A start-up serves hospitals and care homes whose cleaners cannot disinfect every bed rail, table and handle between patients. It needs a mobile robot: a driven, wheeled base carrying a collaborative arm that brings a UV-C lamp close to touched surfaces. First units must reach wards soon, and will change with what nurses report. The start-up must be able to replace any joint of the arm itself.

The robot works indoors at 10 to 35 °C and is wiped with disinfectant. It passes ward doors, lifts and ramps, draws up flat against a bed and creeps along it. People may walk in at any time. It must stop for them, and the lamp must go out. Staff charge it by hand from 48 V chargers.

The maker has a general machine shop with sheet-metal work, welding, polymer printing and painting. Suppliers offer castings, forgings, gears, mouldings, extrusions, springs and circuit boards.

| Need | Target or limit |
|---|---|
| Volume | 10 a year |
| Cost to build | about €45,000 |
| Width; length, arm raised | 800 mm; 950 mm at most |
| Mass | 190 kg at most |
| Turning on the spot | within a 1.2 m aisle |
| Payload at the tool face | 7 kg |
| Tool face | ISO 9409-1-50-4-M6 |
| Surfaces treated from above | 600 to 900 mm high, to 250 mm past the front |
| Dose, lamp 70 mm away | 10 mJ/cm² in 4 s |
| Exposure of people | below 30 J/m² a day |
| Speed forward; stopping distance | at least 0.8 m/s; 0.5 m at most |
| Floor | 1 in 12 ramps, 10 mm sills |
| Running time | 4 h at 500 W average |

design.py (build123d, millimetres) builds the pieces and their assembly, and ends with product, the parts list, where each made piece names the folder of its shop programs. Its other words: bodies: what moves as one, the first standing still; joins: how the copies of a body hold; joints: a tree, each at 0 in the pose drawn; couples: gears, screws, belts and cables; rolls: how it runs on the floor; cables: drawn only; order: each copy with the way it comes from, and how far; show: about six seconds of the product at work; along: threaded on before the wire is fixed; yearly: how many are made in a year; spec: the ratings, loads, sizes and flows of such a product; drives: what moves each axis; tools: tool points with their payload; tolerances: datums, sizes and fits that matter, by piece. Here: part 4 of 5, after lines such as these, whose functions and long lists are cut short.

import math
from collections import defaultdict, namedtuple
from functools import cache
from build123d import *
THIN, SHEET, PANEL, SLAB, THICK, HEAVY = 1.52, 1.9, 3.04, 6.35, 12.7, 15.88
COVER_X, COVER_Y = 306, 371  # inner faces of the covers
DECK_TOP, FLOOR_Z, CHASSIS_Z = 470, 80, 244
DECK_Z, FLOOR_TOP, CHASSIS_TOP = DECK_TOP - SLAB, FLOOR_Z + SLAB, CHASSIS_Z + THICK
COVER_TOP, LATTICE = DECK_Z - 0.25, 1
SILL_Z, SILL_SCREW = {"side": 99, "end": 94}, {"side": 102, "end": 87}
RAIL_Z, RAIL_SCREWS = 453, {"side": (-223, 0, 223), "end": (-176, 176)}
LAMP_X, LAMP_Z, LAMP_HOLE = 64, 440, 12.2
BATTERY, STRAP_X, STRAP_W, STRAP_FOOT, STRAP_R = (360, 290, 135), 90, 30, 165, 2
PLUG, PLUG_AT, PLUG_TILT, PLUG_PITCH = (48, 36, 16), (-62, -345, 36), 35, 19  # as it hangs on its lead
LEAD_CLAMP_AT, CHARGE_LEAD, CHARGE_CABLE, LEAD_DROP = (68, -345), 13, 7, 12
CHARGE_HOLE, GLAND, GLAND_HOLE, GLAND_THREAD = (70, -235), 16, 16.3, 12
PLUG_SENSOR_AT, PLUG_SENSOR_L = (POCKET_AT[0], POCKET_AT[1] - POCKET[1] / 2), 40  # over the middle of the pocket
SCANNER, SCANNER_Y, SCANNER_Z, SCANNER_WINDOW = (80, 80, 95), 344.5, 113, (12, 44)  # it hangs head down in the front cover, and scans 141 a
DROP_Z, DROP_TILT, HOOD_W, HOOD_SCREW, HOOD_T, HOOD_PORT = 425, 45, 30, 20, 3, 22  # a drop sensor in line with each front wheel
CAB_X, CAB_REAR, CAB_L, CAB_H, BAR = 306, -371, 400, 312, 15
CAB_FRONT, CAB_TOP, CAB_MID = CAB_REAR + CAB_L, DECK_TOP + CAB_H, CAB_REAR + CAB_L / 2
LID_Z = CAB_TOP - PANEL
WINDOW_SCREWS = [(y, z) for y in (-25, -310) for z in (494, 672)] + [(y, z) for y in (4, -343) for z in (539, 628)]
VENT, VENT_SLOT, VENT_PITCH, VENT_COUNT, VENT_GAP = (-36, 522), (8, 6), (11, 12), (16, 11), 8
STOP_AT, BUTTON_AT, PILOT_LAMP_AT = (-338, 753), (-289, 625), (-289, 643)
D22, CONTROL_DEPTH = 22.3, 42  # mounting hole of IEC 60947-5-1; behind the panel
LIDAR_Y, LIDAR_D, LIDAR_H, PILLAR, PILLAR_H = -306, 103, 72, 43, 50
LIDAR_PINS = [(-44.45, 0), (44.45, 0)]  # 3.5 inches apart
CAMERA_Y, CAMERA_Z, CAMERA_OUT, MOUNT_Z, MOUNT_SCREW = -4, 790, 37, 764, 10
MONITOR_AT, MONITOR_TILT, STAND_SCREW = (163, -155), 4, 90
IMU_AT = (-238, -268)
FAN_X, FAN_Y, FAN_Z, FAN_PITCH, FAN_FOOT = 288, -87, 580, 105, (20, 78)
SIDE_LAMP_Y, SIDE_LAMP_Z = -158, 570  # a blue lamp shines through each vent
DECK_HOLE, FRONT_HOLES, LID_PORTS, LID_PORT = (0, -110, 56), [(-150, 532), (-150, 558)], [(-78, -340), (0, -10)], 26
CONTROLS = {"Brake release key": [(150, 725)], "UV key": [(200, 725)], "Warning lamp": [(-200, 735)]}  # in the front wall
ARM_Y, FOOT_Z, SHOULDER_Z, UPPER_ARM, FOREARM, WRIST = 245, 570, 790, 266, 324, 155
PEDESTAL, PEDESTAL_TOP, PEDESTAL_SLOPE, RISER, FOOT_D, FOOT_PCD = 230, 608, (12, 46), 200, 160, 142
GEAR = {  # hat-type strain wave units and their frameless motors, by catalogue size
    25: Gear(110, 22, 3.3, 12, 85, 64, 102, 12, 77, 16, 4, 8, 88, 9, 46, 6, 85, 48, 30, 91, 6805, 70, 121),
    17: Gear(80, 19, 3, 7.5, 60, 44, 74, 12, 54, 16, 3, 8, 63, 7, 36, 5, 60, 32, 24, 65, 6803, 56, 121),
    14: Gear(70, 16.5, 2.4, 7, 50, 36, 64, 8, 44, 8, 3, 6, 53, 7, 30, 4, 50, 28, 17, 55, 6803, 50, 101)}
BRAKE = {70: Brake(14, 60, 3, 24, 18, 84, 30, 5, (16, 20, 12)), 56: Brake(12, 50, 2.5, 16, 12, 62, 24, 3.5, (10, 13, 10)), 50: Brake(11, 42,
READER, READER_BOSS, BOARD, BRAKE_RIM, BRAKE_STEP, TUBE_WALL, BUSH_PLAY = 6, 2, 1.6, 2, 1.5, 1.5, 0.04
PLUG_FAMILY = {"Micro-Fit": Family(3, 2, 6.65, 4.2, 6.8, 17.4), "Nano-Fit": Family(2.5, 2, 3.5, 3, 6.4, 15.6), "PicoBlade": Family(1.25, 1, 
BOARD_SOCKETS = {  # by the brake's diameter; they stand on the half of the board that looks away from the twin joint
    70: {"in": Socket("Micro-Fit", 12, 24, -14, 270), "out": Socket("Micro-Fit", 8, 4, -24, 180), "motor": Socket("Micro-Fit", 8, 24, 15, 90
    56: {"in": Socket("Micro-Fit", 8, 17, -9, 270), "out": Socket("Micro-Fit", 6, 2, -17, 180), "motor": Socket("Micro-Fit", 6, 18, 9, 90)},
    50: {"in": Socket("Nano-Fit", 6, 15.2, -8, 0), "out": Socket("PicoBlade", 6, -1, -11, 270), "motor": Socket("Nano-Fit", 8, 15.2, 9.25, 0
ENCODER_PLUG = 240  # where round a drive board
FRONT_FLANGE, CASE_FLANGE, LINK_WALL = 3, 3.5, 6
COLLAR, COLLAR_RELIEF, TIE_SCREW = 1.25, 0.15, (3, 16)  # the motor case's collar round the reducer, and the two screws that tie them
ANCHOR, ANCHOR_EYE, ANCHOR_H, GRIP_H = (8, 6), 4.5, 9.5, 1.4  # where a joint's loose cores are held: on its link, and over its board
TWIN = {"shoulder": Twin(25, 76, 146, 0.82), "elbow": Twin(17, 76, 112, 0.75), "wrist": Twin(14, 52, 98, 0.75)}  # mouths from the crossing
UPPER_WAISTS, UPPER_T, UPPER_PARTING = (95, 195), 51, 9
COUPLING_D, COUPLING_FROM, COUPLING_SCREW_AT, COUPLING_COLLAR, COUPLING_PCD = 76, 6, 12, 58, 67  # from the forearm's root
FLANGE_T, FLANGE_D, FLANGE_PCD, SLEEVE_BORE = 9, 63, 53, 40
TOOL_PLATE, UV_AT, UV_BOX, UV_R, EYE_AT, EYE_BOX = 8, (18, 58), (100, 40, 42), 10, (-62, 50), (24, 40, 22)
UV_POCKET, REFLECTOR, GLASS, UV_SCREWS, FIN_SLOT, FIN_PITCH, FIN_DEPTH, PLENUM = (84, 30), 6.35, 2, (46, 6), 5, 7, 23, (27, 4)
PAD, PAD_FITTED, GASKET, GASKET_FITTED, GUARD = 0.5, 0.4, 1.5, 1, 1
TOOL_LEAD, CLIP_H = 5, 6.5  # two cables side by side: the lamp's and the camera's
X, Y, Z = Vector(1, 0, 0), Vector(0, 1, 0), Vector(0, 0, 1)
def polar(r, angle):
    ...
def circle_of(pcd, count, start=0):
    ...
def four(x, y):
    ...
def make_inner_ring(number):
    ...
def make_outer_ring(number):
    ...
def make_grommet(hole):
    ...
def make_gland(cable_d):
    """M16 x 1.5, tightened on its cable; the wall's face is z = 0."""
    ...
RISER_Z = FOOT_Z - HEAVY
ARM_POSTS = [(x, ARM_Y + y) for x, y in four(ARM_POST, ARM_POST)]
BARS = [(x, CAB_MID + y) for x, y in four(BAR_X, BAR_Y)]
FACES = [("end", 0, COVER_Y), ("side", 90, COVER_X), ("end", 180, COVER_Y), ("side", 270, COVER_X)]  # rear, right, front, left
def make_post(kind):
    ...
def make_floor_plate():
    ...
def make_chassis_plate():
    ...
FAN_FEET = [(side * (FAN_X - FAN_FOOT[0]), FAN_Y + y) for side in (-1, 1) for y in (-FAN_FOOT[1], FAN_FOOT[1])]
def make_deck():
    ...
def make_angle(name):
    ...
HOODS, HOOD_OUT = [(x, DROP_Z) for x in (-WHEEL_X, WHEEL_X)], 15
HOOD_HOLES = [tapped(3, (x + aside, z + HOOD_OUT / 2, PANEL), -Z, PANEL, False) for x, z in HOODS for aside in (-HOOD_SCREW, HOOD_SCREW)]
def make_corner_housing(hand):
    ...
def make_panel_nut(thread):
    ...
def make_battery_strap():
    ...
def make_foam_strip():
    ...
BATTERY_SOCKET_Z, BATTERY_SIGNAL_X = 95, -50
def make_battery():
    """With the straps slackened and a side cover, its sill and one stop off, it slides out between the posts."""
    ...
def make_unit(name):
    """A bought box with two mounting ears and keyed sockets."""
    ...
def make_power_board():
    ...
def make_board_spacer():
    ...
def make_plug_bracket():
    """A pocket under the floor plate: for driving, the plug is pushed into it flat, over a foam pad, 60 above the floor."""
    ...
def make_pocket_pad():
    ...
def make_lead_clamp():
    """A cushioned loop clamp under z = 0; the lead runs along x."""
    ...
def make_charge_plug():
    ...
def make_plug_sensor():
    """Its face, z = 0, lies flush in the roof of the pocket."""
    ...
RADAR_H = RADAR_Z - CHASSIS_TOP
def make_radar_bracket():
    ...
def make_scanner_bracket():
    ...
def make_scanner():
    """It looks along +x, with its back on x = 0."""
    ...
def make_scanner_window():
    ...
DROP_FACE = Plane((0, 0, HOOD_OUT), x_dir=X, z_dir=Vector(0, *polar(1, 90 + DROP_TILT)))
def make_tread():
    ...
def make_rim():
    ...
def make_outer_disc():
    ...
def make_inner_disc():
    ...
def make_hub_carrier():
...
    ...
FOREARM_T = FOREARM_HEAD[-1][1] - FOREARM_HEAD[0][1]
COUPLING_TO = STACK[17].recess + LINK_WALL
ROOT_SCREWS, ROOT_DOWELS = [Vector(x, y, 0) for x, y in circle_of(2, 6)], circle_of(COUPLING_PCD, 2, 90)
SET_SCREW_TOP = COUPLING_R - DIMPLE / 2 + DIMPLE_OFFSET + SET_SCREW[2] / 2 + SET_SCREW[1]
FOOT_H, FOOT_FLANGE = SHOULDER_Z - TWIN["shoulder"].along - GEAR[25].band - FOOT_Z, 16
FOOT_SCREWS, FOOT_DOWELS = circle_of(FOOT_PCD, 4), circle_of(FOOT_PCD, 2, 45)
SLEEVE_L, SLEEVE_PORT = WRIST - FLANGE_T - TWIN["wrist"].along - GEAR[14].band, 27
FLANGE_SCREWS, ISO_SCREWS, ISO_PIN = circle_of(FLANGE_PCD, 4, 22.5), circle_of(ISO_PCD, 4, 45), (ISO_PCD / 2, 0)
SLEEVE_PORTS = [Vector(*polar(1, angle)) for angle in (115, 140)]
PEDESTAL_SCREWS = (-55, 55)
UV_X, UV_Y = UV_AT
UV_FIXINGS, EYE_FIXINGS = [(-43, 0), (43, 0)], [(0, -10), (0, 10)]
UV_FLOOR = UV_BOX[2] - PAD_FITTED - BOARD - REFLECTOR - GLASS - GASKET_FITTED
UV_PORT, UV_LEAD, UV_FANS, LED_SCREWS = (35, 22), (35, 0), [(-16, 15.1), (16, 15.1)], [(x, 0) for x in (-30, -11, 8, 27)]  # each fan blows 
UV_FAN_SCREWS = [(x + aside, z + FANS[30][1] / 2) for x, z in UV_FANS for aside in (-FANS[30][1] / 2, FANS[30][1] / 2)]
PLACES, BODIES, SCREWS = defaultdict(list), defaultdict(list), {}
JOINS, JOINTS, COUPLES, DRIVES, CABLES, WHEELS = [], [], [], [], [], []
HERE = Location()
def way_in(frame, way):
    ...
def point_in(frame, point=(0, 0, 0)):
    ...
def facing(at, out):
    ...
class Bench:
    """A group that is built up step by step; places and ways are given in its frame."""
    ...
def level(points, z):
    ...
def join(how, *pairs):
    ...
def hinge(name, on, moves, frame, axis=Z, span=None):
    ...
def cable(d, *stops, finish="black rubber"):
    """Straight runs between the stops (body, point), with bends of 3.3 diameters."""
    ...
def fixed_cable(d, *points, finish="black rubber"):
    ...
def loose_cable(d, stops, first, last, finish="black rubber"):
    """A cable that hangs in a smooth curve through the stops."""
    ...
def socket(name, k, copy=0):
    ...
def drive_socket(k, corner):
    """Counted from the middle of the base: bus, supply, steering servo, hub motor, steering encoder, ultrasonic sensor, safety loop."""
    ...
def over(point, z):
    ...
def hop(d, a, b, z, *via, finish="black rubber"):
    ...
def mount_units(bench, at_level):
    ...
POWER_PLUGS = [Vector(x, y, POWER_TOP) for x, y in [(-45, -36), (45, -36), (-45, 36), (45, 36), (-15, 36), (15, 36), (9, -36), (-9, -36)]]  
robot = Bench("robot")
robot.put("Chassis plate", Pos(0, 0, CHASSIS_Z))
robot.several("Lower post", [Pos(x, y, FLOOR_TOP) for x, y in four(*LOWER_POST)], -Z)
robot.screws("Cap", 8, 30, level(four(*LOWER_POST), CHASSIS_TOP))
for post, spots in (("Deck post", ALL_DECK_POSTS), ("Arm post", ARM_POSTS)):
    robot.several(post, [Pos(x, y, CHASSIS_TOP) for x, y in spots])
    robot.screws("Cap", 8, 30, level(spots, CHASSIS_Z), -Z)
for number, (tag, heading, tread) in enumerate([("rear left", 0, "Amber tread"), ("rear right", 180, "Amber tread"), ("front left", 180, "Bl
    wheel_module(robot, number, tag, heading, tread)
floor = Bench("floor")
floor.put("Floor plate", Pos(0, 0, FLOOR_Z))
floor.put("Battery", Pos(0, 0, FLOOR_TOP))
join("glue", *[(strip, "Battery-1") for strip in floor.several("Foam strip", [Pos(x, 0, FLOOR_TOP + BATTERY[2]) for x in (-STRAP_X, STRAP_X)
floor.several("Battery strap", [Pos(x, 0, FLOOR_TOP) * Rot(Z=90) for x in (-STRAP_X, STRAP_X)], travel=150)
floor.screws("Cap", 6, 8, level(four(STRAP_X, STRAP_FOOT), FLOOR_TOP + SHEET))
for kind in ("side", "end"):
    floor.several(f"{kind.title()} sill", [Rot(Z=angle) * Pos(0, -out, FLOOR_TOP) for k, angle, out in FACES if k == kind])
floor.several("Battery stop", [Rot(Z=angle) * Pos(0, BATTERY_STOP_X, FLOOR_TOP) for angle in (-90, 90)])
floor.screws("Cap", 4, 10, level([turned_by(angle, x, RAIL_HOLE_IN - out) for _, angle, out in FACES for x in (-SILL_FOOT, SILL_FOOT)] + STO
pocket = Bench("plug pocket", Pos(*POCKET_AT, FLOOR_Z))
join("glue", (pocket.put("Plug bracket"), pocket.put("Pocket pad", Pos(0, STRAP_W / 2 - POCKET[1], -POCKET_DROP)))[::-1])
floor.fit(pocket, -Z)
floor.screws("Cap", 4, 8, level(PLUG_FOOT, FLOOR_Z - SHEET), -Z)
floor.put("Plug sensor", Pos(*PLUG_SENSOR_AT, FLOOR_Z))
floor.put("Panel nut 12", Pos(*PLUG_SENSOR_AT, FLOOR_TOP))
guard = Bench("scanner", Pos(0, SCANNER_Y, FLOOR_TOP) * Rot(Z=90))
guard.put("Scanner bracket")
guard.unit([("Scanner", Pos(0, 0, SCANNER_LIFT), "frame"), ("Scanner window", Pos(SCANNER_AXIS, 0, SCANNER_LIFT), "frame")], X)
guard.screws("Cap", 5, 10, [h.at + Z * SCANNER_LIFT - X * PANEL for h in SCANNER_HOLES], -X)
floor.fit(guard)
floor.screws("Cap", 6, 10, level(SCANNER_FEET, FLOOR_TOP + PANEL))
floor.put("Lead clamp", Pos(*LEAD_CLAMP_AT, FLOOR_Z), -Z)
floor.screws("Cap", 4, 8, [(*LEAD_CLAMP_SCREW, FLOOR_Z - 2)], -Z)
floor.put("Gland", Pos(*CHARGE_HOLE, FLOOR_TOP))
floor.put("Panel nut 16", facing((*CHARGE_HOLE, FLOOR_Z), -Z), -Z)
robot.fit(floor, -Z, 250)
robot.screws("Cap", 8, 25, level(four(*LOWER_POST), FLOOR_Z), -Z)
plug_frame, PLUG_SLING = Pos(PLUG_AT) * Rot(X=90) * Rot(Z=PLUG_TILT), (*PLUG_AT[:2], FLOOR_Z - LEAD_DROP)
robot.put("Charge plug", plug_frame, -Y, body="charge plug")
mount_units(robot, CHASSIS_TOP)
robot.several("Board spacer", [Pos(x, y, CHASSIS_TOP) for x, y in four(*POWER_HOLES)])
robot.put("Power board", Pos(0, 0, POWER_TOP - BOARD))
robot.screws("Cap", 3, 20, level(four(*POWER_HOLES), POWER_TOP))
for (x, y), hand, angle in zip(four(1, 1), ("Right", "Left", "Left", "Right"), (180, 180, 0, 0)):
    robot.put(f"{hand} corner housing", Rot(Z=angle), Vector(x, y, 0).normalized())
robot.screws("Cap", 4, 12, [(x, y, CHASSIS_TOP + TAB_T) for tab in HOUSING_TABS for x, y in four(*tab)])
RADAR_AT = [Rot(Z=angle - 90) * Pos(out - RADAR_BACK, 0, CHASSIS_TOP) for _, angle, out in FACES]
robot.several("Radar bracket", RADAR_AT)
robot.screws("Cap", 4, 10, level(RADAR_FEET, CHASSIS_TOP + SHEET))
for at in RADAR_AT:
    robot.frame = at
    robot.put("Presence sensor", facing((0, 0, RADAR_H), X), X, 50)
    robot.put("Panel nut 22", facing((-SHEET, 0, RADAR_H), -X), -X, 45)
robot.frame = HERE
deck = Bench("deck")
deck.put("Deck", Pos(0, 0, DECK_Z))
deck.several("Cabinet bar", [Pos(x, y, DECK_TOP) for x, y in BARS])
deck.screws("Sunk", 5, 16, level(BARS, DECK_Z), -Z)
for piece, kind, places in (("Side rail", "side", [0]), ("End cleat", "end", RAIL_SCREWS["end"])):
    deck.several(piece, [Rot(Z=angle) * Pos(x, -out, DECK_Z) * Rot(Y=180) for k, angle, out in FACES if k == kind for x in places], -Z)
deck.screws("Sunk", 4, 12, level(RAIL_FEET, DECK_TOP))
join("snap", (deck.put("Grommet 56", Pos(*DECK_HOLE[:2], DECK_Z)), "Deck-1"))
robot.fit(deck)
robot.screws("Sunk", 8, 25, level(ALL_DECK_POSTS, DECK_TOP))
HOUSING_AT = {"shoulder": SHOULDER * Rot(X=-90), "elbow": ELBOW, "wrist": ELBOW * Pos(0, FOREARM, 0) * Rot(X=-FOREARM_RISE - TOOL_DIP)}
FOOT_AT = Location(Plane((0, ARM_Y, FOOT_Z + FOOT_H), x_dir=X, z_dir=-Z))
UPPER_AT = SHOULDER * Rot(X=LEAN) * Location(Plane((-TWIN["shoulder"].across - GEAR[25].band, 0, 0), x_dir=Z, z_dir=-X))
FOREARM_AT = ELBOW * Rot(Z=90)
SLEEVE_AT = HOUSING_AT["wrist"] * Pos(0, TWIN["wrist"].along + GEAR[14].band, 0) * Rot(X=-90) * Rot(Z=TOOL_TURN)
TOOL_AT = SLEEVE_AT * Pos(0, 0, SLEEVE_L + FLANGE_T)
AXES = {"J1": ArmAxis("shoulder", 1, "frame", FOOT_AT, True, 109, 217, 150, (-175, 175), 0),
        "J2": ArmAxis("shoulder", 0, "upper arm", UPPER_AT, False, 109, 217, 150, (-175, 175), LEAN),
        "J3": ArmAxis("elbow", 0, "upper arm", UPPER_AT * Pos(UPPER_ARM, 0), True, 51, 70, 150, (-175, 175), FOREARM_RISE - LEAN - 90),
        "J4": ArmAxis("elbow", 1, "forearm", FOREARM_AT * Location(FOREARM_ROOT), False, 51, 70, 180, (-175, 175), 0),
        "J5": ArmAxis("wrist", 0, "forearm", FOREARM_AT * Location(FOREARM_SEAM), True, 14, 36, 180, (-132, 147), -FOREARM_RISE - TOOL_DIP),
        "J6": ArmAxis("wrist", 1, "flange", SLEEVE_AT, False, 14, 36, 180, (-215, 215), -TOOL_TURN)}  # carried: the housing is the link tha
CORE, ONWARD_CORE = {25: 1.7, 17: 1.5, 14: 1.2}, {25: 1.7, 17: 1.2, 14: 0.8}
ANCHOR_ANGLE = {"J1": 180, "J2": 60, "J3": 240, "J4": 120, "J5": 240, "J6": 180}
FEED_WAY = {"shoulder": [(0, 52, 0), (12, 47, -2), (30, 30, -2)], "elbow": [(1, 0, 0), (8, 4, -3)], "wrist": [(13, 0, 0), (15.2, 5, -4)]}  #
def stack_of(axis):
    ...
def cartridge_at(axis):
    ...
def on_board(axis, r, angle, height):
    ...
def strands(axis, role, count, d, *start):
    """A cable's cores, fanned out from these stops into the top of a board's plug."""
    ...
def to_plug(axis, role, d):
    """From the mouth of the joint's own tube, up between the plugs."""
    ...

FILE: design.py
def cartridge(axis):
    a, s, frame = AXES[axis], stack_of(axis), cartridge_at(axis)
    size, g, rotor = TWIN[a.housing].size, s.gear, f"{axis} rotor"
    output = a.seam * Rot(X=180) * Pos(0, 0, -s.link_face)
    turned = frame.inverse() * output
    joint = Bench(f"{axis} cartridge", frame, a.housing)
    case = joint.put(f"Motor case {size}")
    stator = joint.put(f"Stator {size}", Pos(0, 0, s.stator[0]), -Z)
    runner = Bench(f"{axis} shaft", frame, rotor)
    shaft, magnets = runner.put(f"Rotor shaft {size}"), runner.put(f"Rotor {size}", way=-Z)
    rear_inner, rear_outer = runner.bearing(g.bearing, Pos(0, 0, s.wall[0]), Z, rotor, a.housing)
    front_inner, front_outer = runner.bearing(g.bearing, Pos(0, 0, 5 - s.width), -Z, rotor, a.housing)
    joint.fit(runner, -Z)
    flange = joint.put(f"Front flange {size}", way=-Z)
    # Both ends of the shaft are still open: each of the next three is pressed with the far end on the anvil, so no force passes a ball. The bush follows the hub, on a mandrel that sizes its bore.
    brake, reader = Pos(0, 0, s.wall[1]), Pos(0, 0, s.reader)
    _, disc = joint.unit([(f"Brake {g.brake}", brake, a.housing), (f"Brake disc {g.brake}", brake, rotor)])
    bush = joint.put(f"Tube bush {s.brake.bush[0]}", Pos(0, 0, s.bush), body=rotor)
    wave = joint.put(f"Wave generator {size}", way=-Z, body=rotor)
    joint.put(f"O-ring {size}", Pos(0, 0, RELIEF / 2), -Z)
    _, flexspline, spline = joint.unit([(f"Bearing ring {size}", HERE, a.housing), (f"Flexspline {size}", HERE, a.housing), (f"Circular spline {size}", turned, a.link)], -Z)
    joint.screws("Sunk", *TIE_SCREW, level(s.ties, s.ledge))
    hollow = Bench(f"{axis} output", output, a.link)
    out_flange, tube = hollow.put(f"Output flange {size}"), hollow.put(f"Cable tube {size}")
    felt = hollow.put(f"Felt ring {s.brake.tube}", Pos(0, 0, s.spline_front + 2))
    pin = hollow.put(f"Dowel {s.dowel_d}x10", Pos(*s.dowel, s.flange_front - 5.5), -Z)
    joint.fit(hollow, -Z)
    joint.screws("Sunk", g.m, 4 * g.m, [point_in(turned, p) for p in level(s.flange_screws, s.flange_front)], -Z, a.link)
    _, fast, slow = joint.unit([(f"Encoder reader {g.brake}", reader, a.housing), (f"Motor ring {g.brake}", reader, rotor), (f"Output ring {g.brake}", reader, a.link)])
    card = Bench(f"{axis} drive board", frame * Pos(0, 0, s.board), a.housing)
    board = card.put(f"Drive board {s.brake.board}")
    join("solder", *[(card.put(socket_name(plug), Pos(plug.x, plug.y, BOARD) * Rot(Z=plug.latch)), board) for plug in BOARD_SOCKETS[g.brake].values()])
    join("glue", (card.put(f"Core grip {s.brake.tube - 2}"), board))
    joint.fit(card)
    joint.screws("Cap", s.brake.m, round(10 * s.brake.m), level(s.brake_screws, s.board + BOARD))
    join("press", *[(hub, shaft) for hub in (rear_inner, front_inner, wave, bush, disc)], (flange, case), (pin, out_flange), (tube, out_flange))
    join("glue", (rear_outer, case), (front_outer, flange), (stator, case), (magnets, shaft), (felt, out_flange), (fast, shaft), (slow, tube))
    parent, child = (a.link, a.housing) if a.carried else (a.housing, a.link)
    hinge(axis, parent, child, frame * Pos(0, 0, (s.ring_front - g.brim) / 2), Z, [round(end - a.posed, 1) for end in a.travel])
    hinge(rotor, a.housing, rotor, frame * Pos(0, 0, s.wall[0] / 2))
    COUPLES.append({"follows": rotor, "drive": axis, "ratio": -g.ratio if a.carried else g.ratio, "between": [wave, flexspline if a.carried else spline], "unit": True})
    DRIVES.append({"joint": axis, "by": [stator, magnets], "rated": a.rated, "peak": a.peak, "speed": a.speed, "brake": True})
    cable(s.brake.wire, *[(a.housing, point_in(frame, (*s.lead, z))) for z in (s.stator[1], s.board + BOARD + 4)])
    core, top = CORE[size], PLUG_FAMILY[BOARD_SOCKETS[g.brake]["motor"].family].h
    strands(axis, "motor", 3, core, on_board(axis, s.brake.lead, 0, 4), on_board(axis, s.brake.lead, 0, top + 3.5 * core))
    edge, low = s.brake.board / 2, -BOARD - READER_BOSS - READER / 2
    cable(1, *[on_board(axis, r, ENCODER_PLUG, height) for r, height in ((g.brake / 2 - 1, low), (edge + 2.5, low), (edge + 2.5, 10), (edge - 5, 10), (edge - 5, 6))])
    return joint


def twin_module(name, *axes):
    module = Bench(f"{name} module", HOUSING_AT[name], name)
    module.put(f"{name.title()} housing")
    for axis in axes:
        s = stack_of(axis)
        module.frame = cartridge_at(axis)
        module.fit(cartridge(axis), -Z)
        module.screws("Cap", s.gear.m, 35 if s.gear.m == 4 else 30, level(s.ring_screws, s.ring_front), -Z)
    module.frame, out = HOUSING_AT[name], slant(name).z_dir
    module.put(f"{name.title()} cap", way=out)
    module.screws("Cap", 3, 10, [at + out * CAP_SEAT for at in cap_screws(name)], out)
    near, far = axes  # the feed comes through the first joint's tube, and is spliced to both boards
    core = CORE[TWIN[name].size]
    to_plug(near, "in", core)
    to_plug(far, "out", ONWARD_CORE[TWIN[name].size])
    strands(far, "in", 3, core, on_board(near, 0, 0, 0), *[(name, point_in(HOUSING_AT[name], p)) for p in FEED_WAY[name]])
    return module


def anchor_at(axis):
    """In the link's seam frame."""
    s = stack_of(axis)
    return Rot(Z=ANCHOR_ANGLE[axis]) * Pos(s.gear.link_pcd / 2, 0, s.recess + LINK_WALL)


def bolt_link(bench, axis, link):
    s = stack_of(axis)
    bench.frame = AXES[axis].seam
    join("glue", (bench.put(f"Link grommet {s.brake.tube + 6}", Pos(0, 0, s.recess + LINK_WALL), body=AXES[axis].link), link))
    bench.screws("Cap", s.gear.link_m, 16 if s.gear.link_m == 6 else 14, level(s.link_screws, s.recess + LINK_WALL), Z, AXES[axis].link)
    join("glue", (bench.put("Core anchor", anchor_at(axis), body=AXES[axis].link), link))


shoulder = twin_module("shoulder", "J1", "J2")
shoulder.frame = FOOT_AT
shoulder.put("Arm foot", body="frame")
bolt_link(shoulder, "J1", "Arm foot-1")
riser = Bench("riser", Pos(0, ARM_Y, RISER_Z))
riser.put("Riser plate")
join("press", *[(pin, "Riser plate-1") for pin in riser.several("Dowel 6x16", [Pos(x, y, HEAVY - 9) for x, y in FOOT_DOWELS])])
shoulder.frame = riser.frame
shoulder.fit(riser, -Z)
shoulder.screws("Cap", 8, 30, level(FOOT_SCREWS, 0), -Z, "frame")
robot.fit(shoulder)
robot.screws("Cap", 8, 35, level(ARM_POSTS, FOOT_Z))
for side, angle in ((1, 0), (-1, 180)):
    robot.put("Pedestal cover", Pos(0, ARM_Y, DECK_TOP) * Rot(Z=angle), Y * side)
    robot.screws("Black button", 4, 12, [(x, ARM_Y + side * (RISER / 2 + 4), RISER_Z + HEAVY / 2) for x in PEDESTAL_SCREWS], Y * side)

robot.frame = UPPER_AT
robot.put("Upper arm", body="upper arm")
bolt_link(robot, "J2", "Upper arm-1")
robot.fit(twin_module("elbow", "J3", "J4"), -Z)
bolt_link(robot, "J3", "Upper arm-1")
robot.frame = AXES["J4"].seam
robot.put("Forearm coupling", body="forearm")
bolt_link(robot, "J4", "Forearm coupling-1")
join("press", *[(pin, "Forearm coupling-1") for pin in robot.several("Dowel 4x10", [Pos(x, y, COUPLING_TO - 4.5) for x, y in ROOT_DOWELS], body="forearm")])
robot.frame = FOREARM_AT
robot.put("Forearm", way=X, body="forearm")
robot.frame = AXES["J4"].seam
for out in ROOT_SCREWS:
    robot.put("Set screw", facing(out * SET_SCREW_TOP + Z * COUPLING_SCREW_AT, out), out, 10, "forearm")
robot.frame = FOREARM_AT
robot.fit(twin_module("wrist", "J5", "J6"), -Y)
bolt_link(robot, "J5", "Forearm-1")
for name, axis, depth in (("shoulder", "J2", UPPER_T), ("elbow", "J3", UPPER_T), ("wrist", "J5", FOREARM_T)):
    robot.frame = AXES[axis].seam
    robot.put(f"Round {name} cap", Pos(0, 0, depth), body=AXES[axis].link)
    robot.screws("Black sunk", 3, 6, level(round_cap_screws(name), depth + ROUND_SEAT), body=AXES[axis].link)
robot.frame, CLIPS = UPPER_AT, (88, 188)
join("glue", *[(clip, "Upper arm-1") for clip in robot.several("Cable clip", [Pos(x, 8, UPPER_T) for x in CLIPS], body="upper arm")])
robot.frame = SLEEVE_AT
robot.put("Wrist sleeve", body="flange")
bolt_link(robot, "J6", "Wrist sleeve-1")
for piece, out in zip(("Tool socket", "Teach button"), SLEEVE_PORTS):
    join("glue", (robot.put(piece, facing(out * STACK[14].radius + Z * SLEEVE_PORT, out), out, body="flange"), "Wrist sleeve-1"))
robot.put("Tool flange", Pos(0, 0, SLEEVE_L), body="flange")
robot.screws("Sunk", 3, 16, level(FLANGE_SCREWS, SLEEVE_L + FLANGE_T), body="flange")
robot.frame = TOOL_AT
join("press", (robot.put("Dowel 6x16", Pos(*ISO_PIN, -8.5), body="flange"), "Tool flange-1"))

UV_HEAD_AT = TOOL_AT * Pos(*UV_AT, TOOL_PLATE)
head = Bench("UV head", UV_HEAD_AT, "flange")
head.put("UV housing")
LED_Z = UV_FLOOR + PAD_FITTED
head.put("Thermal pad", Pos(0, 0, UV_FLOOR))
head.put("LED board", Pos(0, 0, LED_Z))
head.screws("Cap", 2, 6, level(LED_SCREWS, LED_Z + BOARD))
for piece, z in (("Reflector", LED_Z + BOARD), ("Quartz window", LED_Z + BOARD + REFLECTOR), ("Window gasket", UV_BOX[2] - GASKET_FITTED), ("UV bezel", UV_BOX[2])):
    head.put(piece, Pos(0, 0, z))
head.screws("Black button", 2.5, 8, level(four(*UV_SCREWS), UV_BOX[2] + PANEL))
join("glue", (head.put("Tool socket", facing((UV_PORT[0], UV_BOX[1] / 2, UV_PORT[1]), Y), Y), "UV housing-1"))
join("glue", (head.put("Lead bush", facing((UV_PORT[0], -UV_BOX[1] / 2, UV_PORT[1]), -Y), -Y), "UV housing-1"))
for piece, out in (("Head fan", 0), ("Fan guard 30", FANS[30][0])):
    head.several(piece, [Pos(x, -UV_BOX[1] / 2 - out, z) * Rot(X=90) for x, z in UV_FANS], -Y)
head.screws("Black button", 3, 16, [(x, -UV_BOX[1] / 2 - FANS[30][0] - GUARD, z) for x, z in UV_FAN_SCREWS], -Y)
tool = Bench("tool", TOOL_AT, "flange")
tool.put("Tool plate")
tool.fit(head)
tool.screws("Sunk", 4, 16, [(UV_X + x, UV_Y + y, 0) for x, y in UV_FIXINGS], -Z)
tool.put("Wrist camera", Pos(*EYE_AT, TOOL_PLATE))
tool.screws("Sunk", 3, 12, [(EYE_AT[0] + x, EYE_AT[1] + y, 0) for x, y in EYE_FIXINGS], -Z)
robot.fit(tool)
robot.screws("Sunk", 6, 16, level(ISO_SCREWS, TOOL_PLATE), body="flange")
robot.frame = HERE

# ---------------------------------------------------------------- cabinet
mount_units(robot, DECK_TOP)
FAN_AT = {side: Pos(side * FAN_X, FAN_Y, DECK_TOP) * Rot(Z=90 - 90 * side) for side in (-1, 1)}
for side in (-1, 1):
    blower = Bench(f"fan {side:+}", FAN_AT[side])
    bracket = blower.put("Fan bracket")
    join("press", *[(nut, bracket) for nut in blower.several("Clinch nut", [facing((0, y, z), X) for y, z in FAN_SCREWS], X)])
    blower.put("Cabinet fan", Pos(-SHEET, 0, FAN_Z - DECK_TOP) * Rot(Y=-90), -X)
    blower.put("Fan guard 120", Pos(-SHEET - FANS[120][0], 0, FAN_Z - DECK_TOP) * Rot(Y=-90), -X)
    blower.screws("Cap", 4, 30, [(-SHEET - FANS[120][0] - GUARD, y, z) for y, z in FAN_SCREWS], -X)
    robot.fit(blower)
robot.screws("Cap", 4, 8, level(FAN_FEET, DECK_TOP + SHEET))
for side in (-1, 1):
    robot.put("Side lamp", facing((side * FAN_X, SIDE_LAMP_Y, SIDE_LAMP_Z), X * side), X * side, 40)
    robot.put("Panel nut 12", facing((side * (FAN_X - SHEET), SIDE_LAMP_Y, SIDE_LAMP_Z), X * -side), X * -side, 26)
CAMERAS = []


def camera_on(bench, at, out):
    eye = Bench(f"camera {len(CAMERAS) + 1}", bench.frame * Location(Plane(at, x_dir=Z.cross(out), z_dir=out)))
    eye.put("Camera mount")
    lens = Pos(0, CAMERA_Z - MOUNT_Z, CAMERA_OUT)
    eye.unit([("Depth camera", lens, "frame"), ("Camera glass", lens, "frame")], Y)
    eye.put("Tripod screw 12", facing((0, MOUNT_SEAT - MOUNT_SHELF, CAMERA_OUT), -Y), -Y, 30)
    bench.fit(eye, out)
    bench.screws("Black button", 3, 8, [Vector(at) + out * MOUNT_T + Z.cross(out) * x for x in (-MOUNT_SCREW, MOUNT_SCREW)], out)
    CAMERAS.append(Vector(point_in(eye.frame * lens, (28, 0, -12.5))))


def flat_on_side(x0, x1):
    return Location(Plane((min(x0, x1), 0, 0), x_dir=Y, z_dir=X))


VENT_IN = CAB_X - PANEL - VENT_GAP  # the vent panel's inner face
for side, button in ((-1, "Power button"), (1, "Reset button")):
    out = X * side
    vent = Bench(f"vent {side:+}")
    sheet = vent.put("Vent panel", flat_on_side(side * VENT_IN, side * (VENT_IN + THIN)))
    join("press", *[(pin, sheet) for pin in vent.several("Standoff", [facing((side * VENT_IN, y, z), out) for y, z in WINDOW_SCREWS], -out)])
    vent.put(button, facing((side * (VENT_IN + THIN), *BUTTON_AT), out), out)
    vent.put("Panel nut 12", facing((side * VENT_IN, *BUTTON_AT), -out), -out)
    join("glue", (vent.put("Pilot lamp", facing((side * (VENT_IN + THIN), *PILOT_LAMP_AT), out), out), sheet))
    wall = Bench(f"wall {side:+}")
    wall.put("Side wall", flat_on_side(side * CAB_X, side * (CAB_X - PANEL)))
    wall.fit(vent, -out)
    wall.screws("Black button", 3, 8, [(side * CAB_X, y, z) for y, z in WINDOW_SCREWS], out)
    stop = facing((side * CAB_X, *STOP_AT), out)
    wall.unit([("Stop switch", stop, "frame"), ("Stop mushroom", stop, "frame")], out)
    wall.put("Panel nut 22", facing((side * (CAB_X - PANEL), *STOP_AT), -out), -out)
    camera_on(wall, (side * CAB_X, CAMERA_Y, MOUNT_Z), out)
    robot.fit(wall, out)
    robot.screws("Black button", 4, 12, [(side * CAB_X, y, z) for y, z in SIDE_SCREWS], out)

front = Bench("front wall")
front.put("Front wall", Pos(0, CAB_FRONT, 0) * Rot(X=90))
for piece, places, nut in (("Tool gland", FRONT_HOLES, GLAND), *[(*control, 22) for control in CONTROLS.items()]):
    front.several(piece, [facing((x, CAB_FRONT, z), Y) for x, z in places], Y)
    front.several(f"Panel nut {nut}", [facing((x, CAB_FRONT - PANEL, z), -Y) for x, z in places], -Y)
robot.fit(front, Z, 330)
robot.screws("Button", 4, 12, [(x, CAB_FRONT, z) for x, z in END_SCREWS], Y)
robot.put("Rear wall", Pos(0, CAB_REAR + PANEL, 0) * Rot(X=90), -Y)
robot.screws("Button", 4, 12, [(x, CAB_REAR, z) for x, z in END_SCREWS], -Y)
camera_on(robot, (0, CAB_REAR, MOUNT_Z), -Y)

lid = Bench("lid")
lid.put("Lid", Pos(0, 0, LID_Z))
join("snap", *[(ring_, "Lid-1") for ring_ in lid.several("Grommet 26", [Pos(x, y, LID_Z) for x, y in LID_PORTS])])
mount_units(lid, CAB_TOP)
lid.unit([("Monitor stand", Pos(*MONITOR_AT, CAB_TOP), "frame"), ("Monitor", Pos(*MONITOR_AT, CAB_TOP), "frame")])
lid.several("Lidar pillar", [Pos(x, y, CAB_TOP) for x, y in PILLARS])
lid.screws("Cap", 4, 8, level(STAND_SCREWS + PILLARS, LID_Z), -Z)
LIDAR_Z = CAB_TOP + PILLAR_H + PANEL
mast = Bench("lidar", Pos(0, LIDAR_Y, LIDAR_Z))
mast.put("Lidar plate", Pos(0, 0, -PANEL))
join("press", *[(pin, "Lidar plate-1") for pin in mast.several("Dowel 4x8", [Pos(x, y, -PANEL) for x, y in LIDAR_PINS])])
mast.unit([("Lidar", HERE, "frame"), ("Lidar window", HERE, "frame")])
mast.put("Tripod screw 9", facing((0, 0, -PANEL), -Z), -Z)
lid.fit(mast)
lid.screws("Button", 4, 10, level(PILLARS, LIDAR_Z))
robot.fit(lid)
robot.screws("Black button", 5, 12, level(BARS, CAB_TOP))

for kind, angle, out in FACES:
    skin = Bench(f"cover {angle}", Rot(Z=angle) * Pos(0, -out, 0) * Rot(X=90))
    which = "Front" if angle == 180 else kind.title()
    join("glue", (skin.put(f"{which} cover"), skin.put(f"{which} lattice", Pos(0, 0, PANEL)))[::-1])
    if kind == "end":
        skin.several("Ultrasonic sensor" if angle else "Rear lamp", [Pos(x, LAMP_Z, PANEL) for x in (-LAMP_X, LAMP_X)])
        skin.several("Panel nut 12", [facing((x, LAMP_Z, 0), -Z) for x in (-LAMP_X, LAMP_X)], -Z)
    if which == "Front":
        for x, z in HOODS:
            hood = Bench(f"drop sensor {x:+}", skin.frame * Pos(x, z, PANEL))
            hood.put("Drop hood")
            hood.put("Drop sensor", Location(DROP_FACE), DROP_FACE.z_dir)
            hood.put("Panel nut 12", Location(DROP_FACE) * facing((0, 0, -HOOD_T), -Z), -DROP_FACE.z_dir)
            skin.fit(hood)
        skin.screws("Black button", 3, 8, [h.at + Z * MOUNT_T for h in HOOD_HOLES])
    robot.frame = skin.frame
    robot.fit(skin)
    robot.screws("Black button", 4, 8, [(x, RAIL_Z, PANEL + LATTICE) for x in RAIL_SCREWS[kind]] + [(0, SILL_Z[kind], PANEL + LATTICE)])
    robot.screws("Button", 4, 8, [(x * SILL_SCREW[kind], SILL_Z[kind], PANEL) for x in (-1, 1)])


def through_deck(k):
    """Ten places round the grommet, and four in its middle."""
    x, y = polar(17, 36 * k) if k < 10 else polar(5.5, 90 * k + 135)
    return DECK_HOLE[0] + x, DECK_HOLE[1] + y


def riser_cable(d, below, z_below, k, z_above, above):
    fixed_cable(d, below, over(below, z_below), (*through_deck(k), z_below), (*through_deck(k), z_above), over(above, z_above), above)


def relay(k):
    return socket("Safety relay", k)


def watched(k):
    return socket("Safety module", k)


def side_hop(d, a, lead_out, b, z, *via):
    """A hop that first leaves its socket sideways."""
    clear_of = Vector(a) + lead_out
    fixed_cable(d, a, clear_of, over(clear_of, z), *level(via, z), over(b, z), b)


PAIR = [(-0.7, "red plastic"), (0.7, "black plastic")]  # two wires side by side
BATTERY_FACE, BATTERY_Z, MAIN, PLUS = -BATTERY[1] / 2 + 6, FLOOR_TOP + BATTERY_SOCKET_Z, 7, "#b02020 plastic"  # the main cores have 10 mm2
for x, end, colour in ((-21, socket("Main fuse", 1), PLUS), (-9, socket("Minus bar", 0), "black rubber")):
    fixed_cable(MAIN, (x, BATTERY_FACE, BATTERY_Z), (x, -186, BATTERY_Z), (x, -186, 330), over(end, 330), end, finish=colour)
hop(MAIN, socket("Main fuse", 0), socket("Contactor", 0), 362, finish=PLUS)
for k in (0, 1):
    hop(MAIN, socket("Contactor", 3, k), socket("Contactor", 0, k + 1), 350, finish=PLUS)
hop(MAIN, socket("Contactor", 3, 2), POWER_PLUGS[6], 380, finish=PLUS)
hop(MAIN, socket("Minus bar", 1), POWER_PLUGS[7], 364)
hop(3, socket("Contactor", 0), socket("Fuse block", 0), 338, finish=PLUS)
hop(4, socket("Contactor", 3), socket("Fuse block", 2), 341, finish=PLUS)
hop(4, socket("Fuse block", 3), socket("Converter", 0), 318, (-45, -225), finish=PLUS)
hop(4, socket("Minus bar", 2), socket("Converter", 1), 320)
hop(3, socket("Minus bar", 3), socket("Contactor", 2), 372)
for a, b in ((0, 2), (2, 3), (3, 1)):
    hop(4, drive_socket(0, a), drive_socket(0, b), 335)
    hop(5, drive_socket(6, a), drive_socket(6, b), 356, *[(0, 100)] * (a == 2))
riser_cable(4, drive_socket(0, 0), 428, 4, 640, socket("Computer", 4))
riser_cable(5, drive_socket(6, 0), 420, 11, 655, relay(12))
riser_cable(4, socket("Converter", 4), 420, 0, 600, socket("Network switch", 0))
riser_cable(9, POWER_PLUGS[4], 410, 1, 665, socket("Arm controller", 0))
riser_cable(4, POWER_PLUGS[5], 425, 10, 545, socket("UV driver", 3))
riser_cable(5, socket("Converter", 2), 410, 7, 608, socket("Computer", 10))
riser_cable(4, socket("Converter", 3), 398, 8, 628, relay(15))
riser_cable(4, socket("Contactor", 1, 1), 390, 3, 636, relay(13))
riser_cable(4, socket("Contactor", 1, 2), 400, 9, 644, relay(14))
riser_cable(4, socket("Fuse block", 4), 404, 12, 616, socket("Standby battery", 0))
hop(4, socket("Standby battery", 1), relay(10), 604)
hop(5, relay(11), socket("Arm controller", 1), 652)
hop(3, relay(8), socket("UV driver", 2), 625)
hop(3, relay(4), socket("Computer", 9), 596)
hop(4, socket("Computer", 11), socket("Network switch", 3), 600)
hop(4, socket("Arm controller", 2), socket("Network switch", 2), 690)
hop(3, socket("Computer", 8), socket("UV driver", 1), 590)
for (x, z), k in zip([at for places in CONTROLS.values() for at in places], (6, 7, 9)):
    fixed_cable(3, (x, CAB_FRONT - CONTROL_DEPTH, z), (x, -60, z), over(relay(k), z), relay(k))
for side, k in ((-1, 0), (1, 1)):
    end, x = relay(2 * k), side * (CAB_X - CONTROL_DEPTH)
    fixed_cable(4, (x, *STOP_AT), (end.X + side * 40, *STOP_AT), over(end, STOP_AT[1]), end)
    supply, x = socket("Computer", k), side * (FAN_X - SHEET - 12)
    hop(2.5, (x, FAN_Y, FAN_Z + 60), supply, 700 + 5 * side)
button_back = VENT_IN + THIN - 24
for side in (-1, 1):
    for aside, colour in PAIR:
        fixed_cable(1.2, *[(side * (button_back + x), BUTTON_AT[0] + aside, z) for x, z in ((12, PILOT_LAMP_AT[1]), (4, PILOT_LAMP_AT[1]), (4, BUTTON_AT[1] + 6))], finish=colour)
for k, z, end in ((5, BUTTON_AT[1] + 2, socket("Contactor", 1)), (6, BUTTON_AT[1] - 2, socket("Fuse block", 1))):
    fixed_cable(3, (-button_back, BUTTON_AT[0], z), (-60, BUTTON_AT[0], z), (*through_deck(k), z), (*through_deck(k), 435), over(end, 435), end)
fixed_cable(3, (button_back, *BUTTON_AT), (250, *BUTTON_AT), (250, BUTTON_AT[0], 650), over(relay(3), 650), relay(3))
for side, k, z, via in ((-1, 1, 660, []), (1, 16, 664, [(100, -235)])):
    side_hop(2.5, (side * (FAN_X - 24), SIDE_LAMP_Y, SIDE_LAMP_Z), -X * side * 14, relay(k), z, *via)
for number, (x, y) in enumerate(four(LAMP_X, COVER_Y + PANEL - 24)):
    aisle, side, end = math.copysign(40, x), math.copysign(1, y), drive_socket(5, number) if y > 0 else watched(1 + number)
    fixed_cable(1.5, (x, y, LAMP_Z), (x, y - side * 6, LAMP_Z), (aisle, y - side * 6, LAMP_Z), (aisle, side * 75, LAMP_Z), over(end, LAMP_Z), end)

riser_cable(5, watched(4), 452, 13, 684, relay(5))
RADAR_WAYS = [(3, 432, [(-135, -215), (-145, 60)]), (9, 414, [(130, 20), (-130, 112)]), (7, 350, [(-20, 240), (-130, 205)]), (6, 412, [])]  # socket, height, way
for at, (k, z, via) in zip(RADAR_AT, RADAR_WAYS):
    side_hop(4, point_in(at, (-CONTROL_DEPTH, 0, RADAR_H)), Vector(way_in(at, -X)) * 16, watched(k), z, *via)
SCANNER_TOP, UNDER_CHASSIS = (-20, SCANNER_Y + 10, SCANNER_Z + SCANNER[2]), CHASSIS_Z - 15
fixed_cable(5, SCANNER_TOP, over(SCANNER_TOP, UNDER_CHASSIS), (-20, 280, UNDER_CHASSIS), (-20, 280, 330), (-135, 215, 330), over(watched(10), 330), watched(10))
for at, k, via in zip(PLACES["Drop sensor"], (8, 11), ([(120, 270), (-120, 270)], [])):
    back, bend = (point_in(at, (0, 0, -length)) for length in (24, 34))
    fixed_cable(3, back, bend, *level([(bend[0], 290), *via], bend[2]), over(watched(k), bend[2]), watched(k))
hop(3, (*PLUG_SENSOR_AT, FLOOR_Z + PLUG_SENSOR_L), watched(0), 326, (-146, -205), (-146, 95))
side_hop(3, (BATTERY_SIGNAL_X, BATTERY_FACE, BATTERY_Z), -Y * 116, watched(5), 320, (-140, -205), (-140, 102), (-232, 102), (-232, 132))

ON_LID, (REAR_PORT, FRONT_PORT) = CAB_TOP + 14, LID_PORTS
for k, (start, side) in enumerate(zip(CAMERAS[:2], (-1, 1))):
    port = Vector(FRONT_PORT[0] + 4 * side, FRONT_PORT[1] + 4, 0)
    fixed_cable(3, start, (side * 280, start.Y, start.Z), (side * 40, start.Y, ON_LID - 3), over(port, ON_LID - 3), over(port, 720 + 6 * k), over(socket("Computer", 6 + k), 720 + 6 * k), socket("Computer", 6 + k))
port = (FRONT_PORT[0], FRONT_PORT[1] - 5, 0)
fixed_cable(3, (MONITOR_AT[0] - 32, -40, CAB_TOP + 2), (45, -40, CAB_TOP + 2), (25, -25, ON_LID), over(port, ON_LID), over(port, 710), over(socket("Computer", 5), 710), socket("Computer", 5))
port = (REAR_PORT[0] - 5, REAR_PORT[1] + 3, 0)
fixed_cable(2.5, socket("Inertial sensor", 0), over(socket("Inertial sensor", 0), CAB_TOP + 30), (IMU_AT[0] + 30, IMU_AT[1] - 12, CAB_TOP + 30), (IMU_AT[0] + 50, IMU_AT[1] - 22, CAB_TOP + 3), (-120, -330, CAB_TOP + 3), (-105, -333, ON_LID), over(port, ON_LID), over(port, 690), over(socket("Computer", 2), 690), socket("Computer", 2))
port = (REAR_PORT[0] + 2, REAR_PORT[1] - 5, 0)
fixed_cable(3, CAMERAS[2], CAMERAS[2] + Y * 30 + Z * 4, (-56, -364, ON_LID), over(port, ON_LID), over(port, 680), over(socket("Computer", 3), 680), socket("Computer", 3))
port = (REAR_PORT[0] + 3, REAR_PORT[1] + 3, 0)
fixed_cable(5, Vector(0, LIDAR_Y, LIDAR_Z + 9) + Vector(*polar(LIDAR_D / 2, -25)), (76, -341, LIDAR_Z + 9), (58, -384, LIDAR_Z - 3), (-25, -378, 812), (-62, -372, 806), over(port, 806), over(port, 700), over(socket("Network switch", 1), 700), socket("Network switch", 1))

CHARGE_Y, CLAMPED, YELLOW = PLUG_AT[1], Vector(*LEAD_CLAMP_AT, FLOOR_Z - LEAD_DROP), "#c8b030 plastic"

for aside, bend, end in ((8, (-22, 67), 66), (-8, (-13, 54), 58)):  # two taped cores, their taped bundle, and its loose end of tape
    loose_cable(8, [("charge plug", point_in(plug_frame, (PLUG[0] / 2, aside, 0))), *[("frame", (x, CHARGE_Y, z)) for x, z in (bend, (12, end))]], way_in(plug_frame, X), X, YELLOW)
fixed_cable(20, (3, CHARGE_Y, 62), (58, CHARGE_Y, 65), finish=YELLOW)
loose_cable(3, [("frame", (x, CHARGE_Y - 8, z)) for x, z in ((77, 69), (87, 58), (99, 40))], (1, 0, -0.6), (0.5, 0, -1), YELLOW)
fixed_cable(CHARGE_LEAD, CLAMPED - X * 14, CLAMPED + X * 10)
fixed_cable(CHARGE_CABLE, CLAMPED + X * 10, CLAMPED + X * 36, (104, -290, 42), (*CHARGE_HOLE, 42), (*CHARGE_HOLE, BATTERY_Z), (16, -200, BATTERY_Z), (16, BATTERY_FACE, BATTERY_Z))
for aside in (-2, 2):  # pilot wires: the charger closes them, and only then is the plug live
    cable(2, ("charge plug", point_in(plug_frame, (-14 + 2 * aside, PLUG[1] / 2, 0))),
          *[("frame", p) for p in [(-100 + 2 * aside, CHARGE_Y, 52 + aside), (-119, CHARGE_Y + 6 + aside, 72), (-119, CHARGE_Y + 6 + aside, 110), (27, -200, BATTERY_Z + aside), (27, BATTERY_FACE, BATTERY_Z + aside)]])

CORE_LOOP = [(0.06, 410, -1.5), (0.2, 370, 5.5), (0.4, 330, 9), *[(1, angle, ANCHOR_H) for angle in (285, 235, 185, 135, 85, 40)]]  # share of the bolt circle, degrees before the anchor, height
CORE_COLOURS = ("red plastic", "black plastic", "blue plastic")


def past_anchor(axis, length):
    return AXES[axis].link, point_in(AXES[axis].seam * anchor_at(axis), (0, -length, ANCHOR_H))


def loose_cores(axis, d, *onward):
    """Single cores without a jacket: from the board's grip down the tube, round a slack loop in the link and through the anchor; onward: further points, in the link's seam frame."""
    a, s, frame = AXES[axis], stack_of(axis), cartridge_at(axis)
    wall, r = s.recess + LINK_WALL, s.gear.link_pcd / 2
    in_link = [(0, 0, wall - LINK_WALL - 10), (0, 0, wall - LINK_WALL), *[(*polar(share * r, ANCHOR_ANGLE[axis] + angle), wall + height) for share, angle, height in CORE_LOOP]]
    stops = [on_board(axis, 0, 0, 0), on_board(axis, 0, 0, -10), *[(a.link, point_in(a.seam, p)) for p in in_link],
             past_anchor(axis, -ANCHOR[1] / 2), past_anchor(axis, ANCHOR[1] / 2), *[(a.link, point_in(a.seam, p)) for p in onward]]
    line = [Vector(p) for _, p in stops]
    ways = [(b - p).normalized() for p, b in zip([line[0], *line], [*line[1:], line[-1]])]
    across = [Vector(way_in(frame, X))]
    for way in ways[1:]:
        across.append((across[-1] - way * across[-1].dot(way)).normalized())
    for (u, v), colour in zip(circle_of(1.2 * d, len(CORE_COLOURS)), CORE_COLOURS):
        loose_cable(d, [(body, p + side * u + way.cross(side) * v) for (body, _), p, way, side in zip(stops, line, ways, across)], ways[0], line[-1] - line[-2], colour)


FOOT_JACKET, FOOT_R = FOOT_H + 10, GEAR[25].link_pcd / 2
loose_cores("J1", CORE[25], *[(*polar(share * FOOT_R, ANCHOR_ANGLE["J1"] - angle), z) for share, angle, z in ((0.9, 45, 43), (0.45, 85, 54), (0, 0, FOOT_JACKET))])
for axis, d in (("J2", ONWARD_CORE[25]), ("J3", CORE[17]), ("J4", ONWARD_CORE[17]), ("J5", CORE[14])):
    loose_cores(axis, d)
loose_cores("J6", ONWARD_CORE[14], *[SLEEVE_PORTS[0] * r + aside + Z * (SLEEVE_PORT + up) for r, aside, up in ((15, -X * 4, 3), (22, Vector(), 2), (STACK[14].radius - 9, Vector(), 2))])
ARM_FEED, ANCHOR_FACE = socket("Arm controller", 3), ANCHOR[1] / 2
fixed_cable(7.5, ARM_FEED, over(ARM_FEED, 705), (*through_deck(2), 705), (*through_deck(2), 438), (0, ARM_Y, 438), point_in(FOOT_AT, (0, 0, FOOT_JACKET)))
cable(5.5, past_anchor("J2", ANCHOR_FACE), past_anchor("J2", 40), past_anchor("J3", 31), past_anchor("J3", ANCHOR_FACE))
cable(4, past_anchor("J4", ANCHOR_FACE), past_anchor("J4", 14), *[("forearm", point_in(FOREARM_AT, (x, y, 0))) for x, y in [(200, 62), (260, 86)]], past_anchor("J5", 26), past_anchor("J5", ANCHOR_FACE))
(PORT_X, PORT_Z), UV_SIDE = UV_PORT, UV_BOX[1] / 2
LED_LEAD = [(PORT_X, UV_SIDE - 9, PORT_Z + 1.5), (*UV_LEAD, PORT_Z + 1.5), (*UV_LEAD, LED_Z)]
FAN_LEADS = [[(x + 10, -UV_SIDE - out, z + 15), (x + 10, -UV_SIDE - out, z + 19.5), (PORT_X, -UV_SIDE - out, z + 19.5), (PORT_X, -UV_SIDE - out, PORT_Z + up), (PORT_X, UV_SIDE - 9, PORT_Z + up)] for (x, z), out, up in zip(UV_FANS, (7, 4.5), (-2, -0.5))]
BUTTON_LEAD = [SLEEVE_PORTS[k] * r + Z * SLEEVE_PORT for k, r in ((0, STACK[14].radius - 9), (0, 17), (1, 17), (1, STACK[14].radius - 9))]
for aside, colour in PAIR:
    for frame, points, shift in ((UV_HEAD_AT, LED_LEAD, X), *[(UV_HEAD_AT, lead, X) for lead in FAN_LEADS], (SLEEVE_AT, BUTTON_LEAD, Z)):
        cable(1.2, *[("flange", point_in(frame, Vector(p) + shift * aside)) for p in points], finish=colour)

# The two tool cables run side by side; a fourth number is how far they part there.
TOOL_RUN = [*[("flange", p) for p in [(12, 552, 907), (30, 505, 933)]],
            *[("forearm", p) for p in [(22, 452, 968), (4, 432, 1005), (-28, 445, 1032), (-64, 462, 1042), (-105, 493, 1042, 9), (-135, 526, 1052), (-144, 548, 1080), (-130, 528, 1101), (-110, 467, 1099), (-104, 423, 1113, 9), (-92, 386, 1151, 9)]],
            *[("elbow", p) for p in [(-75, 354, 1183), (-52, 310, 1196), (-25, 261, 1184), (0, 222, 1155), (4, 198, 1120), (-32, 201, 1103)]],
            *[("upper arm", p) for p in [(-85, 216, 1107), (-129, 223, 1103), (-150, 231, 1070), (-145, 231, 1024)]],
            *[("upper arm", point_in(UPPER_AT, (x + dx, 8, UPPER_T + CLIP_H))) for x in CLIPS[::-1] for dx in (14, -14)],
            *[("upper arm", p) for p in [(-151, 258, 824, 10), (-152, 263, 780)]],
            *[("frame", p) for p in [(-148, 250, 690), (-135, 256, 615), (-135, 286, 548), (-140, 236, 490), (-150, 150, 500)]]]
TOOL_LINE, WRAPS, TIES = [Vector(p[:3]) for _, p in TOOL_RUN], (10, 17, 18), (14, 16, 20, 22)
TOOL_WAYS = [((b - p).normalized() + (p - a).normalized()).normalized() for a, p, b in zip([TOOL_LINE[0] * 2 - TOOL_LINE[1], *TOOL_LINE], TOOL_LINE, [*TOOL_LINE[1:], TOOL_LINE[-1] - Y])]
EYE_X, EYE_Z = EYE_AT[0] - UV_X, EYE_BOX[2] / 2
EYE_LEAD = [(EYE_X, EYE_AT[1] - UV_Y + EYE_BOX[1] / 2, EYE_Z), (EYE_X, UV_SIDE + 9, EYE_Z), (PORT_X - 8, UV_SIDE + 9, EYE_Z), (PORT_X - 8, UV_SIDE + 26, EYE_Z)]
cable(TOOL_LEAD, *[("flange", point_in(UV_HEAD_AT, p)) for p in EYE_LEAD])
for side, start, (x, z), inside in zip((-1, 1), ((PORT_X, UV_SIDE + 2.5, PORT_Z), EYE_LEAD[-1]), FRONT_HOLES, ((socket("UV driver", 0), 0), (socket("Computer", 12), 55))):
    run = [(body, at + way.cross(X + Y).normalized() * side * [*p, TOOL_LEAD][3] / 2) for (body, p), at, way in zip(TOOL_RUN, TOOL_LINE, TOOL_WAYS)]
    loose_cable(TOOL_LEAD, [("flange", point_in(UV_HEAD_AT, start)), *run, ("frame", (x, CAB_FRONT + 32, z))], way_in(UV_HEAD_AT, Y), -Y)
    end, rise = inside
    fixed_cable(TOOL_LEAD, (x, CAB_FRONT + 32, z), (x, -40, z), *[(x, -100, z + rise)] * bool(rise), over(end, z + rise), end)
for places, half, colour in ((WRAPS, 11, "white plastic"), (TIES, 1.5, "black plastic")):  # tape and cable ties
    for k in places:
        cable(2 * TOOL_LEAD + 1, *[(TOOL_RUN[k][0], TOOL_LINE[k] + TOOL_WAYS[k] * along) for along in (-half, half)], finish=colour)

if __name__ == "__main__":
    assembly = Compound(children=[
        *[at * make_chassis_plate() for at in PLACES["Chassis plate"]],  # Chassis plate
        *[at * make_post("lower") for at in PLACES["Lower post"]],  # Lower post
        *[at * make_post("deck") for at in PLACES["Deck post"]],  # Deck post
        *[at * make_post("arm") for at in PLACES["Arm post"]],  # Arm post
        *[at * make_slewing_outer_ring() for at in PLACES["Slewing outer ring"]],  # Slewing outer ring
        *[at * make_slewing_inner_ring() for at in PLACES["Slewing inner ring"]],  # Slewing inner ring
        *[at * make_hub_carrier() for at in PLACES["Hub carrier"]],  # Hub carrier
        *[at * make_hub_stator() for at in PLACES["Hub stator"]],  # Hub stator
        *[at * make_hub_shaft() for at in PLACES["Hub shaft"]],  # Hub shaft
        *[at * make_hub_rotor() for at in PLACES["Hub rotor"]],  # Hub rotor
        *[at * make_inner_ring(6803) for at in PLACES["Inner ring 6803"]],  # Inner ring 6803
        *[at * make_outer_ring(6803) for at in PLACES["Outer ring 6803"]],  # Outer ring 6803
        *[at * make_inner_ring(6801) for at in PLACES["Inner ring 6801"]],  # Inner ring 6801
        *[at * make_outer_ring(6801) for at in PLACES["Outer ring 6801"]],  # Outer ring 6801
        *[at * make_hub_reducer_case() for at in PLACES["Hub reducer case"]],  # Hub reducer case
        *[at * make_hub_reducer_output() for at in PLACES["Hub reducer output"]],  # Hub reducer output
        *[at * make_hub_reducer_input() for at in PLACES["Hub reducer input"]],  # Hub reducer input
        *[at * make_brake(50) for at in PLACES["Brake 50"]],  # Brake 50
        *[at * make_brake_disc(50) for at in PLACES["Brake disc 50"]],  # Brake disc 50
        *[at * make_encoder_reader(50) for at in PLACES["Encoder reader 50"]],  # Encoder reader 50
        *[at * make_motor_ring(50) for at in PLACES["Motor ring 50"]],  # Motor ring 50
        *[at * make_outer_disc() for at in PLACES["Outer disc"]],  # Outer disc
        *[at * make_rim() for at in PLACES["Rim"]],  # Rim
        *[at * make_tread() for at in PLACES["Amber tread"]],  # Amber tread
        *[at * make_inner_disc() for at in PLACES["Inner disc"]],  # Inner disc
        *[at * make_inner_ring(6815) for at in PLACES["Inner ring 6815"]],  # Inner ring 6815
        *[at * make_outer_ring(6815) for at in PLACES["Outer ring 6815"]],  # Outer ring 6815
        *[at * make_hub_spacer() for at in PLACES["Hub spacer"]],  # Hub spacer
        *[at * make_wheel_leg() for at in PLACES["Wheel leg"]],  # Wheel leg
        *[at * make_hub_plug() for at in PLACES["Hub plug"]],  # Hub plug
        *[at * make_yoke() for at in PLACES["Yoke"]],  # Yoke
        *[at * make_leg_cover() for at in PLACES["Leg cover"]],  # Leg cover
        *[at * make_steering_gear() for at in PLACES["Steering gear"]],  # Steering gear
        *[at * make_gear_case() for at in PLACES["Gear case"]],  # Gear case
        *[at * make_steering_servo() for at in PLACES["Steering servo"]],  # Steering servo
        *[at * make_steering_servo_shaft() for at in PLACES["Steering servo shaft"]],  # Steering servo shaft
        *[at * make_key() for at in PLACES["Key"]],  # Key
        *[at * make_steering_pinion() for at in PLACES["Steering pinion"]],  # Steering pinion
        *[at * make_end_washer() for at in PLACES["End washer"]],  # End washer
        *[at * make_steering_encoder() for at in PLACES["Steering encoder"]],  # Steering encoder
        *[at * make_steering_encoder_ring() for at in PLACES["Steering encoder ring"]],  # Steering encoder ring
        *[at * make_rotor_bush() for at in PLACES["Rotor bush"]],  # Rotor bush
        *[at * make_slip_ring() for at in PLACES["Slip ring"]],  # Slip ring
        *[at * make_slip_ring_rotor() for at in PLACES["Slip ring rotor"]],  # Slip ring rotor
        *[at * make_tread() for at in PLACES["Black tread"]],  # Black tread
        *[at * make_floor_plate() for at in PLACES["Floor plate"]],  # Floor plate
        *[at * make_battery() for at in PLACES["Battery"]],  # Battery
        *[at * make_foam_strip() for at in PLACES["Foam strip"]],  # Foam strip
        *[at * make_battery_strap() for at in PLACES["Battery strap"]],  # Battery strap
        *[at * make_angle("side sill") for at in PLACES["Side sill"]],  # Side sill
        *[at * make_angle("end sill") for at in PLACES["End sill"]],  # End sill
        *[at * make_angle("battery stop") for at in PLACES["Battery stop"]],  # Battery stop
        *[at * make_plug_bracket() for at in PLACES["Plug bracket"]],  # Plug bracket
        *[at * make_charge_plug() for at in PLACES["Charge plug"]],  # Charge plug
        *[at * make_pocket_pad() for at in PLACES["Pocket pad"]],  # Pocket pad
        *[at * make_plug_sensor() for at in PLACES["Plug sensor"]],  # Plug sensor
        *[at * make_scanner_bracket() for at in PLACES["Scanner bracket"]],  # Scanner bracket
        *[at * make_scanner() for at in PLACES["Scanner"]],  # Scanner
        *[at * make_scanner_window() for at in PLACES["Scanner window"]],  # Scanner window
        *[at * make_lead_clamp() for at in PLACES["Lead clamp"]],  # Lead clamp
        *[at * make_gland(CHARGE_CABLE) for at in PLACES["Gland"]],  # Gland
        *[at * make_gland(TOOL_LEAD) for at in PLACES["Tool gland"]],  # Tool gland
        *[at * make_panel_nut(16) for at in PLACES["Panel nut 16"]],  # Panel nut 16
        *[at * make_unit("Servo drive") for at in PLACES["Servo drive"]],  # Servo drive
        *[at * make_unit("Contactor") for at in PLACES["Contactor"]],  # Contactor
        *[at * make_unit("Main fuse") for at in PLACES["Main fuse"]],  # Main fuse
        *[at * make_unit("Fuse block") for at in PLACES["Fuse block"]],  # Fuse block
        *[at * make_unit("Minus bar") for at in PLACES["Minus bar"]],  # Minus bar
        *[at * make_unit("Converter") for at in PLACES["Converter"]],  # Converter
        *[at * make_unit("Safety module") for at in PLACES["Safety module"]],  # Safety module
        *[at * make_board_spacer() for at in PLACES["Board spacer"]],  # Board spacer
        *[at * make_power_board() for at in PLACES["Power board"]],  # Power board
        *[at * make_corner_housing("right") for at in PLACES["Right corner housing"]],  # Right corner housing
        *[at * make_corner_housing("left") for at in PLACES["Left corner housing"]],  # Left corner housing
        *[at * make_radar_bracket() for at in PLACES["Radar bracket"]],  # Radar bracket
        *[at * make_deck() for at in PLACES["Deck"]],  # Deck
        *[at * make_cabinet_bar() for at in PLACES["Cabinet bar"]],  # Cabinet bar
        *[at * make_angle("side rail") for at in PLACES["Side rail"]],  # Side rail
        *[at * make_angle("end cleat") for at in PLACES["End cleat"]],  # End cleat
        *[at * make_grommet(56) for at in PLACES["Grommet 56"]],  # Grommet 56
        *[at * make_housing("shoulder") for at in PLACES["Shoulder housing"]],  # Shoulder housing
        *[at * make_motor_case(25) for at in PLACES["Motor case 25"]],  # Motor case 25
        *[at * make_stator(25) for at in PLACES["Stator 25"]],  # Stator 25
        *[at * make_rotor_shaft(25) for at in PLACES["Rotor shaft 25"]],  # Rotor shaft 25
        *[at * make_rotor(25) for at in PLACES["Rotor 25"]],  # Rotor 25
        *[at * make_inner_ring(6805) for at in PLACES["Inner ring 6805"]],  # Inner ring 6805
        *[at * make_outer_ring(6805) for at in PLACES["Outer ring 6805"]],  # Outer ring 6805
        *[at * make_front_flange(25) for at in PLACES["Front flange 25"]],  # Front flange 25
        *[at * make_o_ring(25) for at in PLACES["O-ring 25"]],  # O-ring 25
        *[at * make_bearing_ring(25) for at in PLACES["Bearing ring 25"]],  # Bearing ring 25
        *[at * make_flexspline(25) for at in PLACES["Flexspline 25"]],  # Flexspline 25
        *[at * make_circular_spline(25) for at in PLACES["Circular spline 25"]],  # Circular spline 25
        *[at * make_wave_generator(25) for at in PLACES["Wave generator 25"]],  # Wave generator 25
        *[at * make_output_flange(25) for at in PLACES["Output flange 25"]],  # Output flange 25
        *[at * make_cable_tube(25) for at in PLACES["Cable tube 25"]],  # Cable tube 25
        *[at * make_tube_bush(*BRAKE[70].bush) for at in PLACES["Tube bush 16"]],  # Tube bush 16
        *[at * make_felt_ring(18) for at in PLACES["Felt ring 18"]],  # Felt ring 18
        *[at * make_brake(70) for at in PLACES["Brake 70"]],  # Brake 70
        *[at * make_brake_disc(70) for at in PLACES["Brake disc 70"]],  # Brake disc 70
        *[at * make_encoder_reader(70) for at in PLACES["Encoder reader 70"]],  # Encoder reader 70
        *[at * make_motor_ring(70) for at in PLACES["Motor ring 70"]],  # Motor ring 70
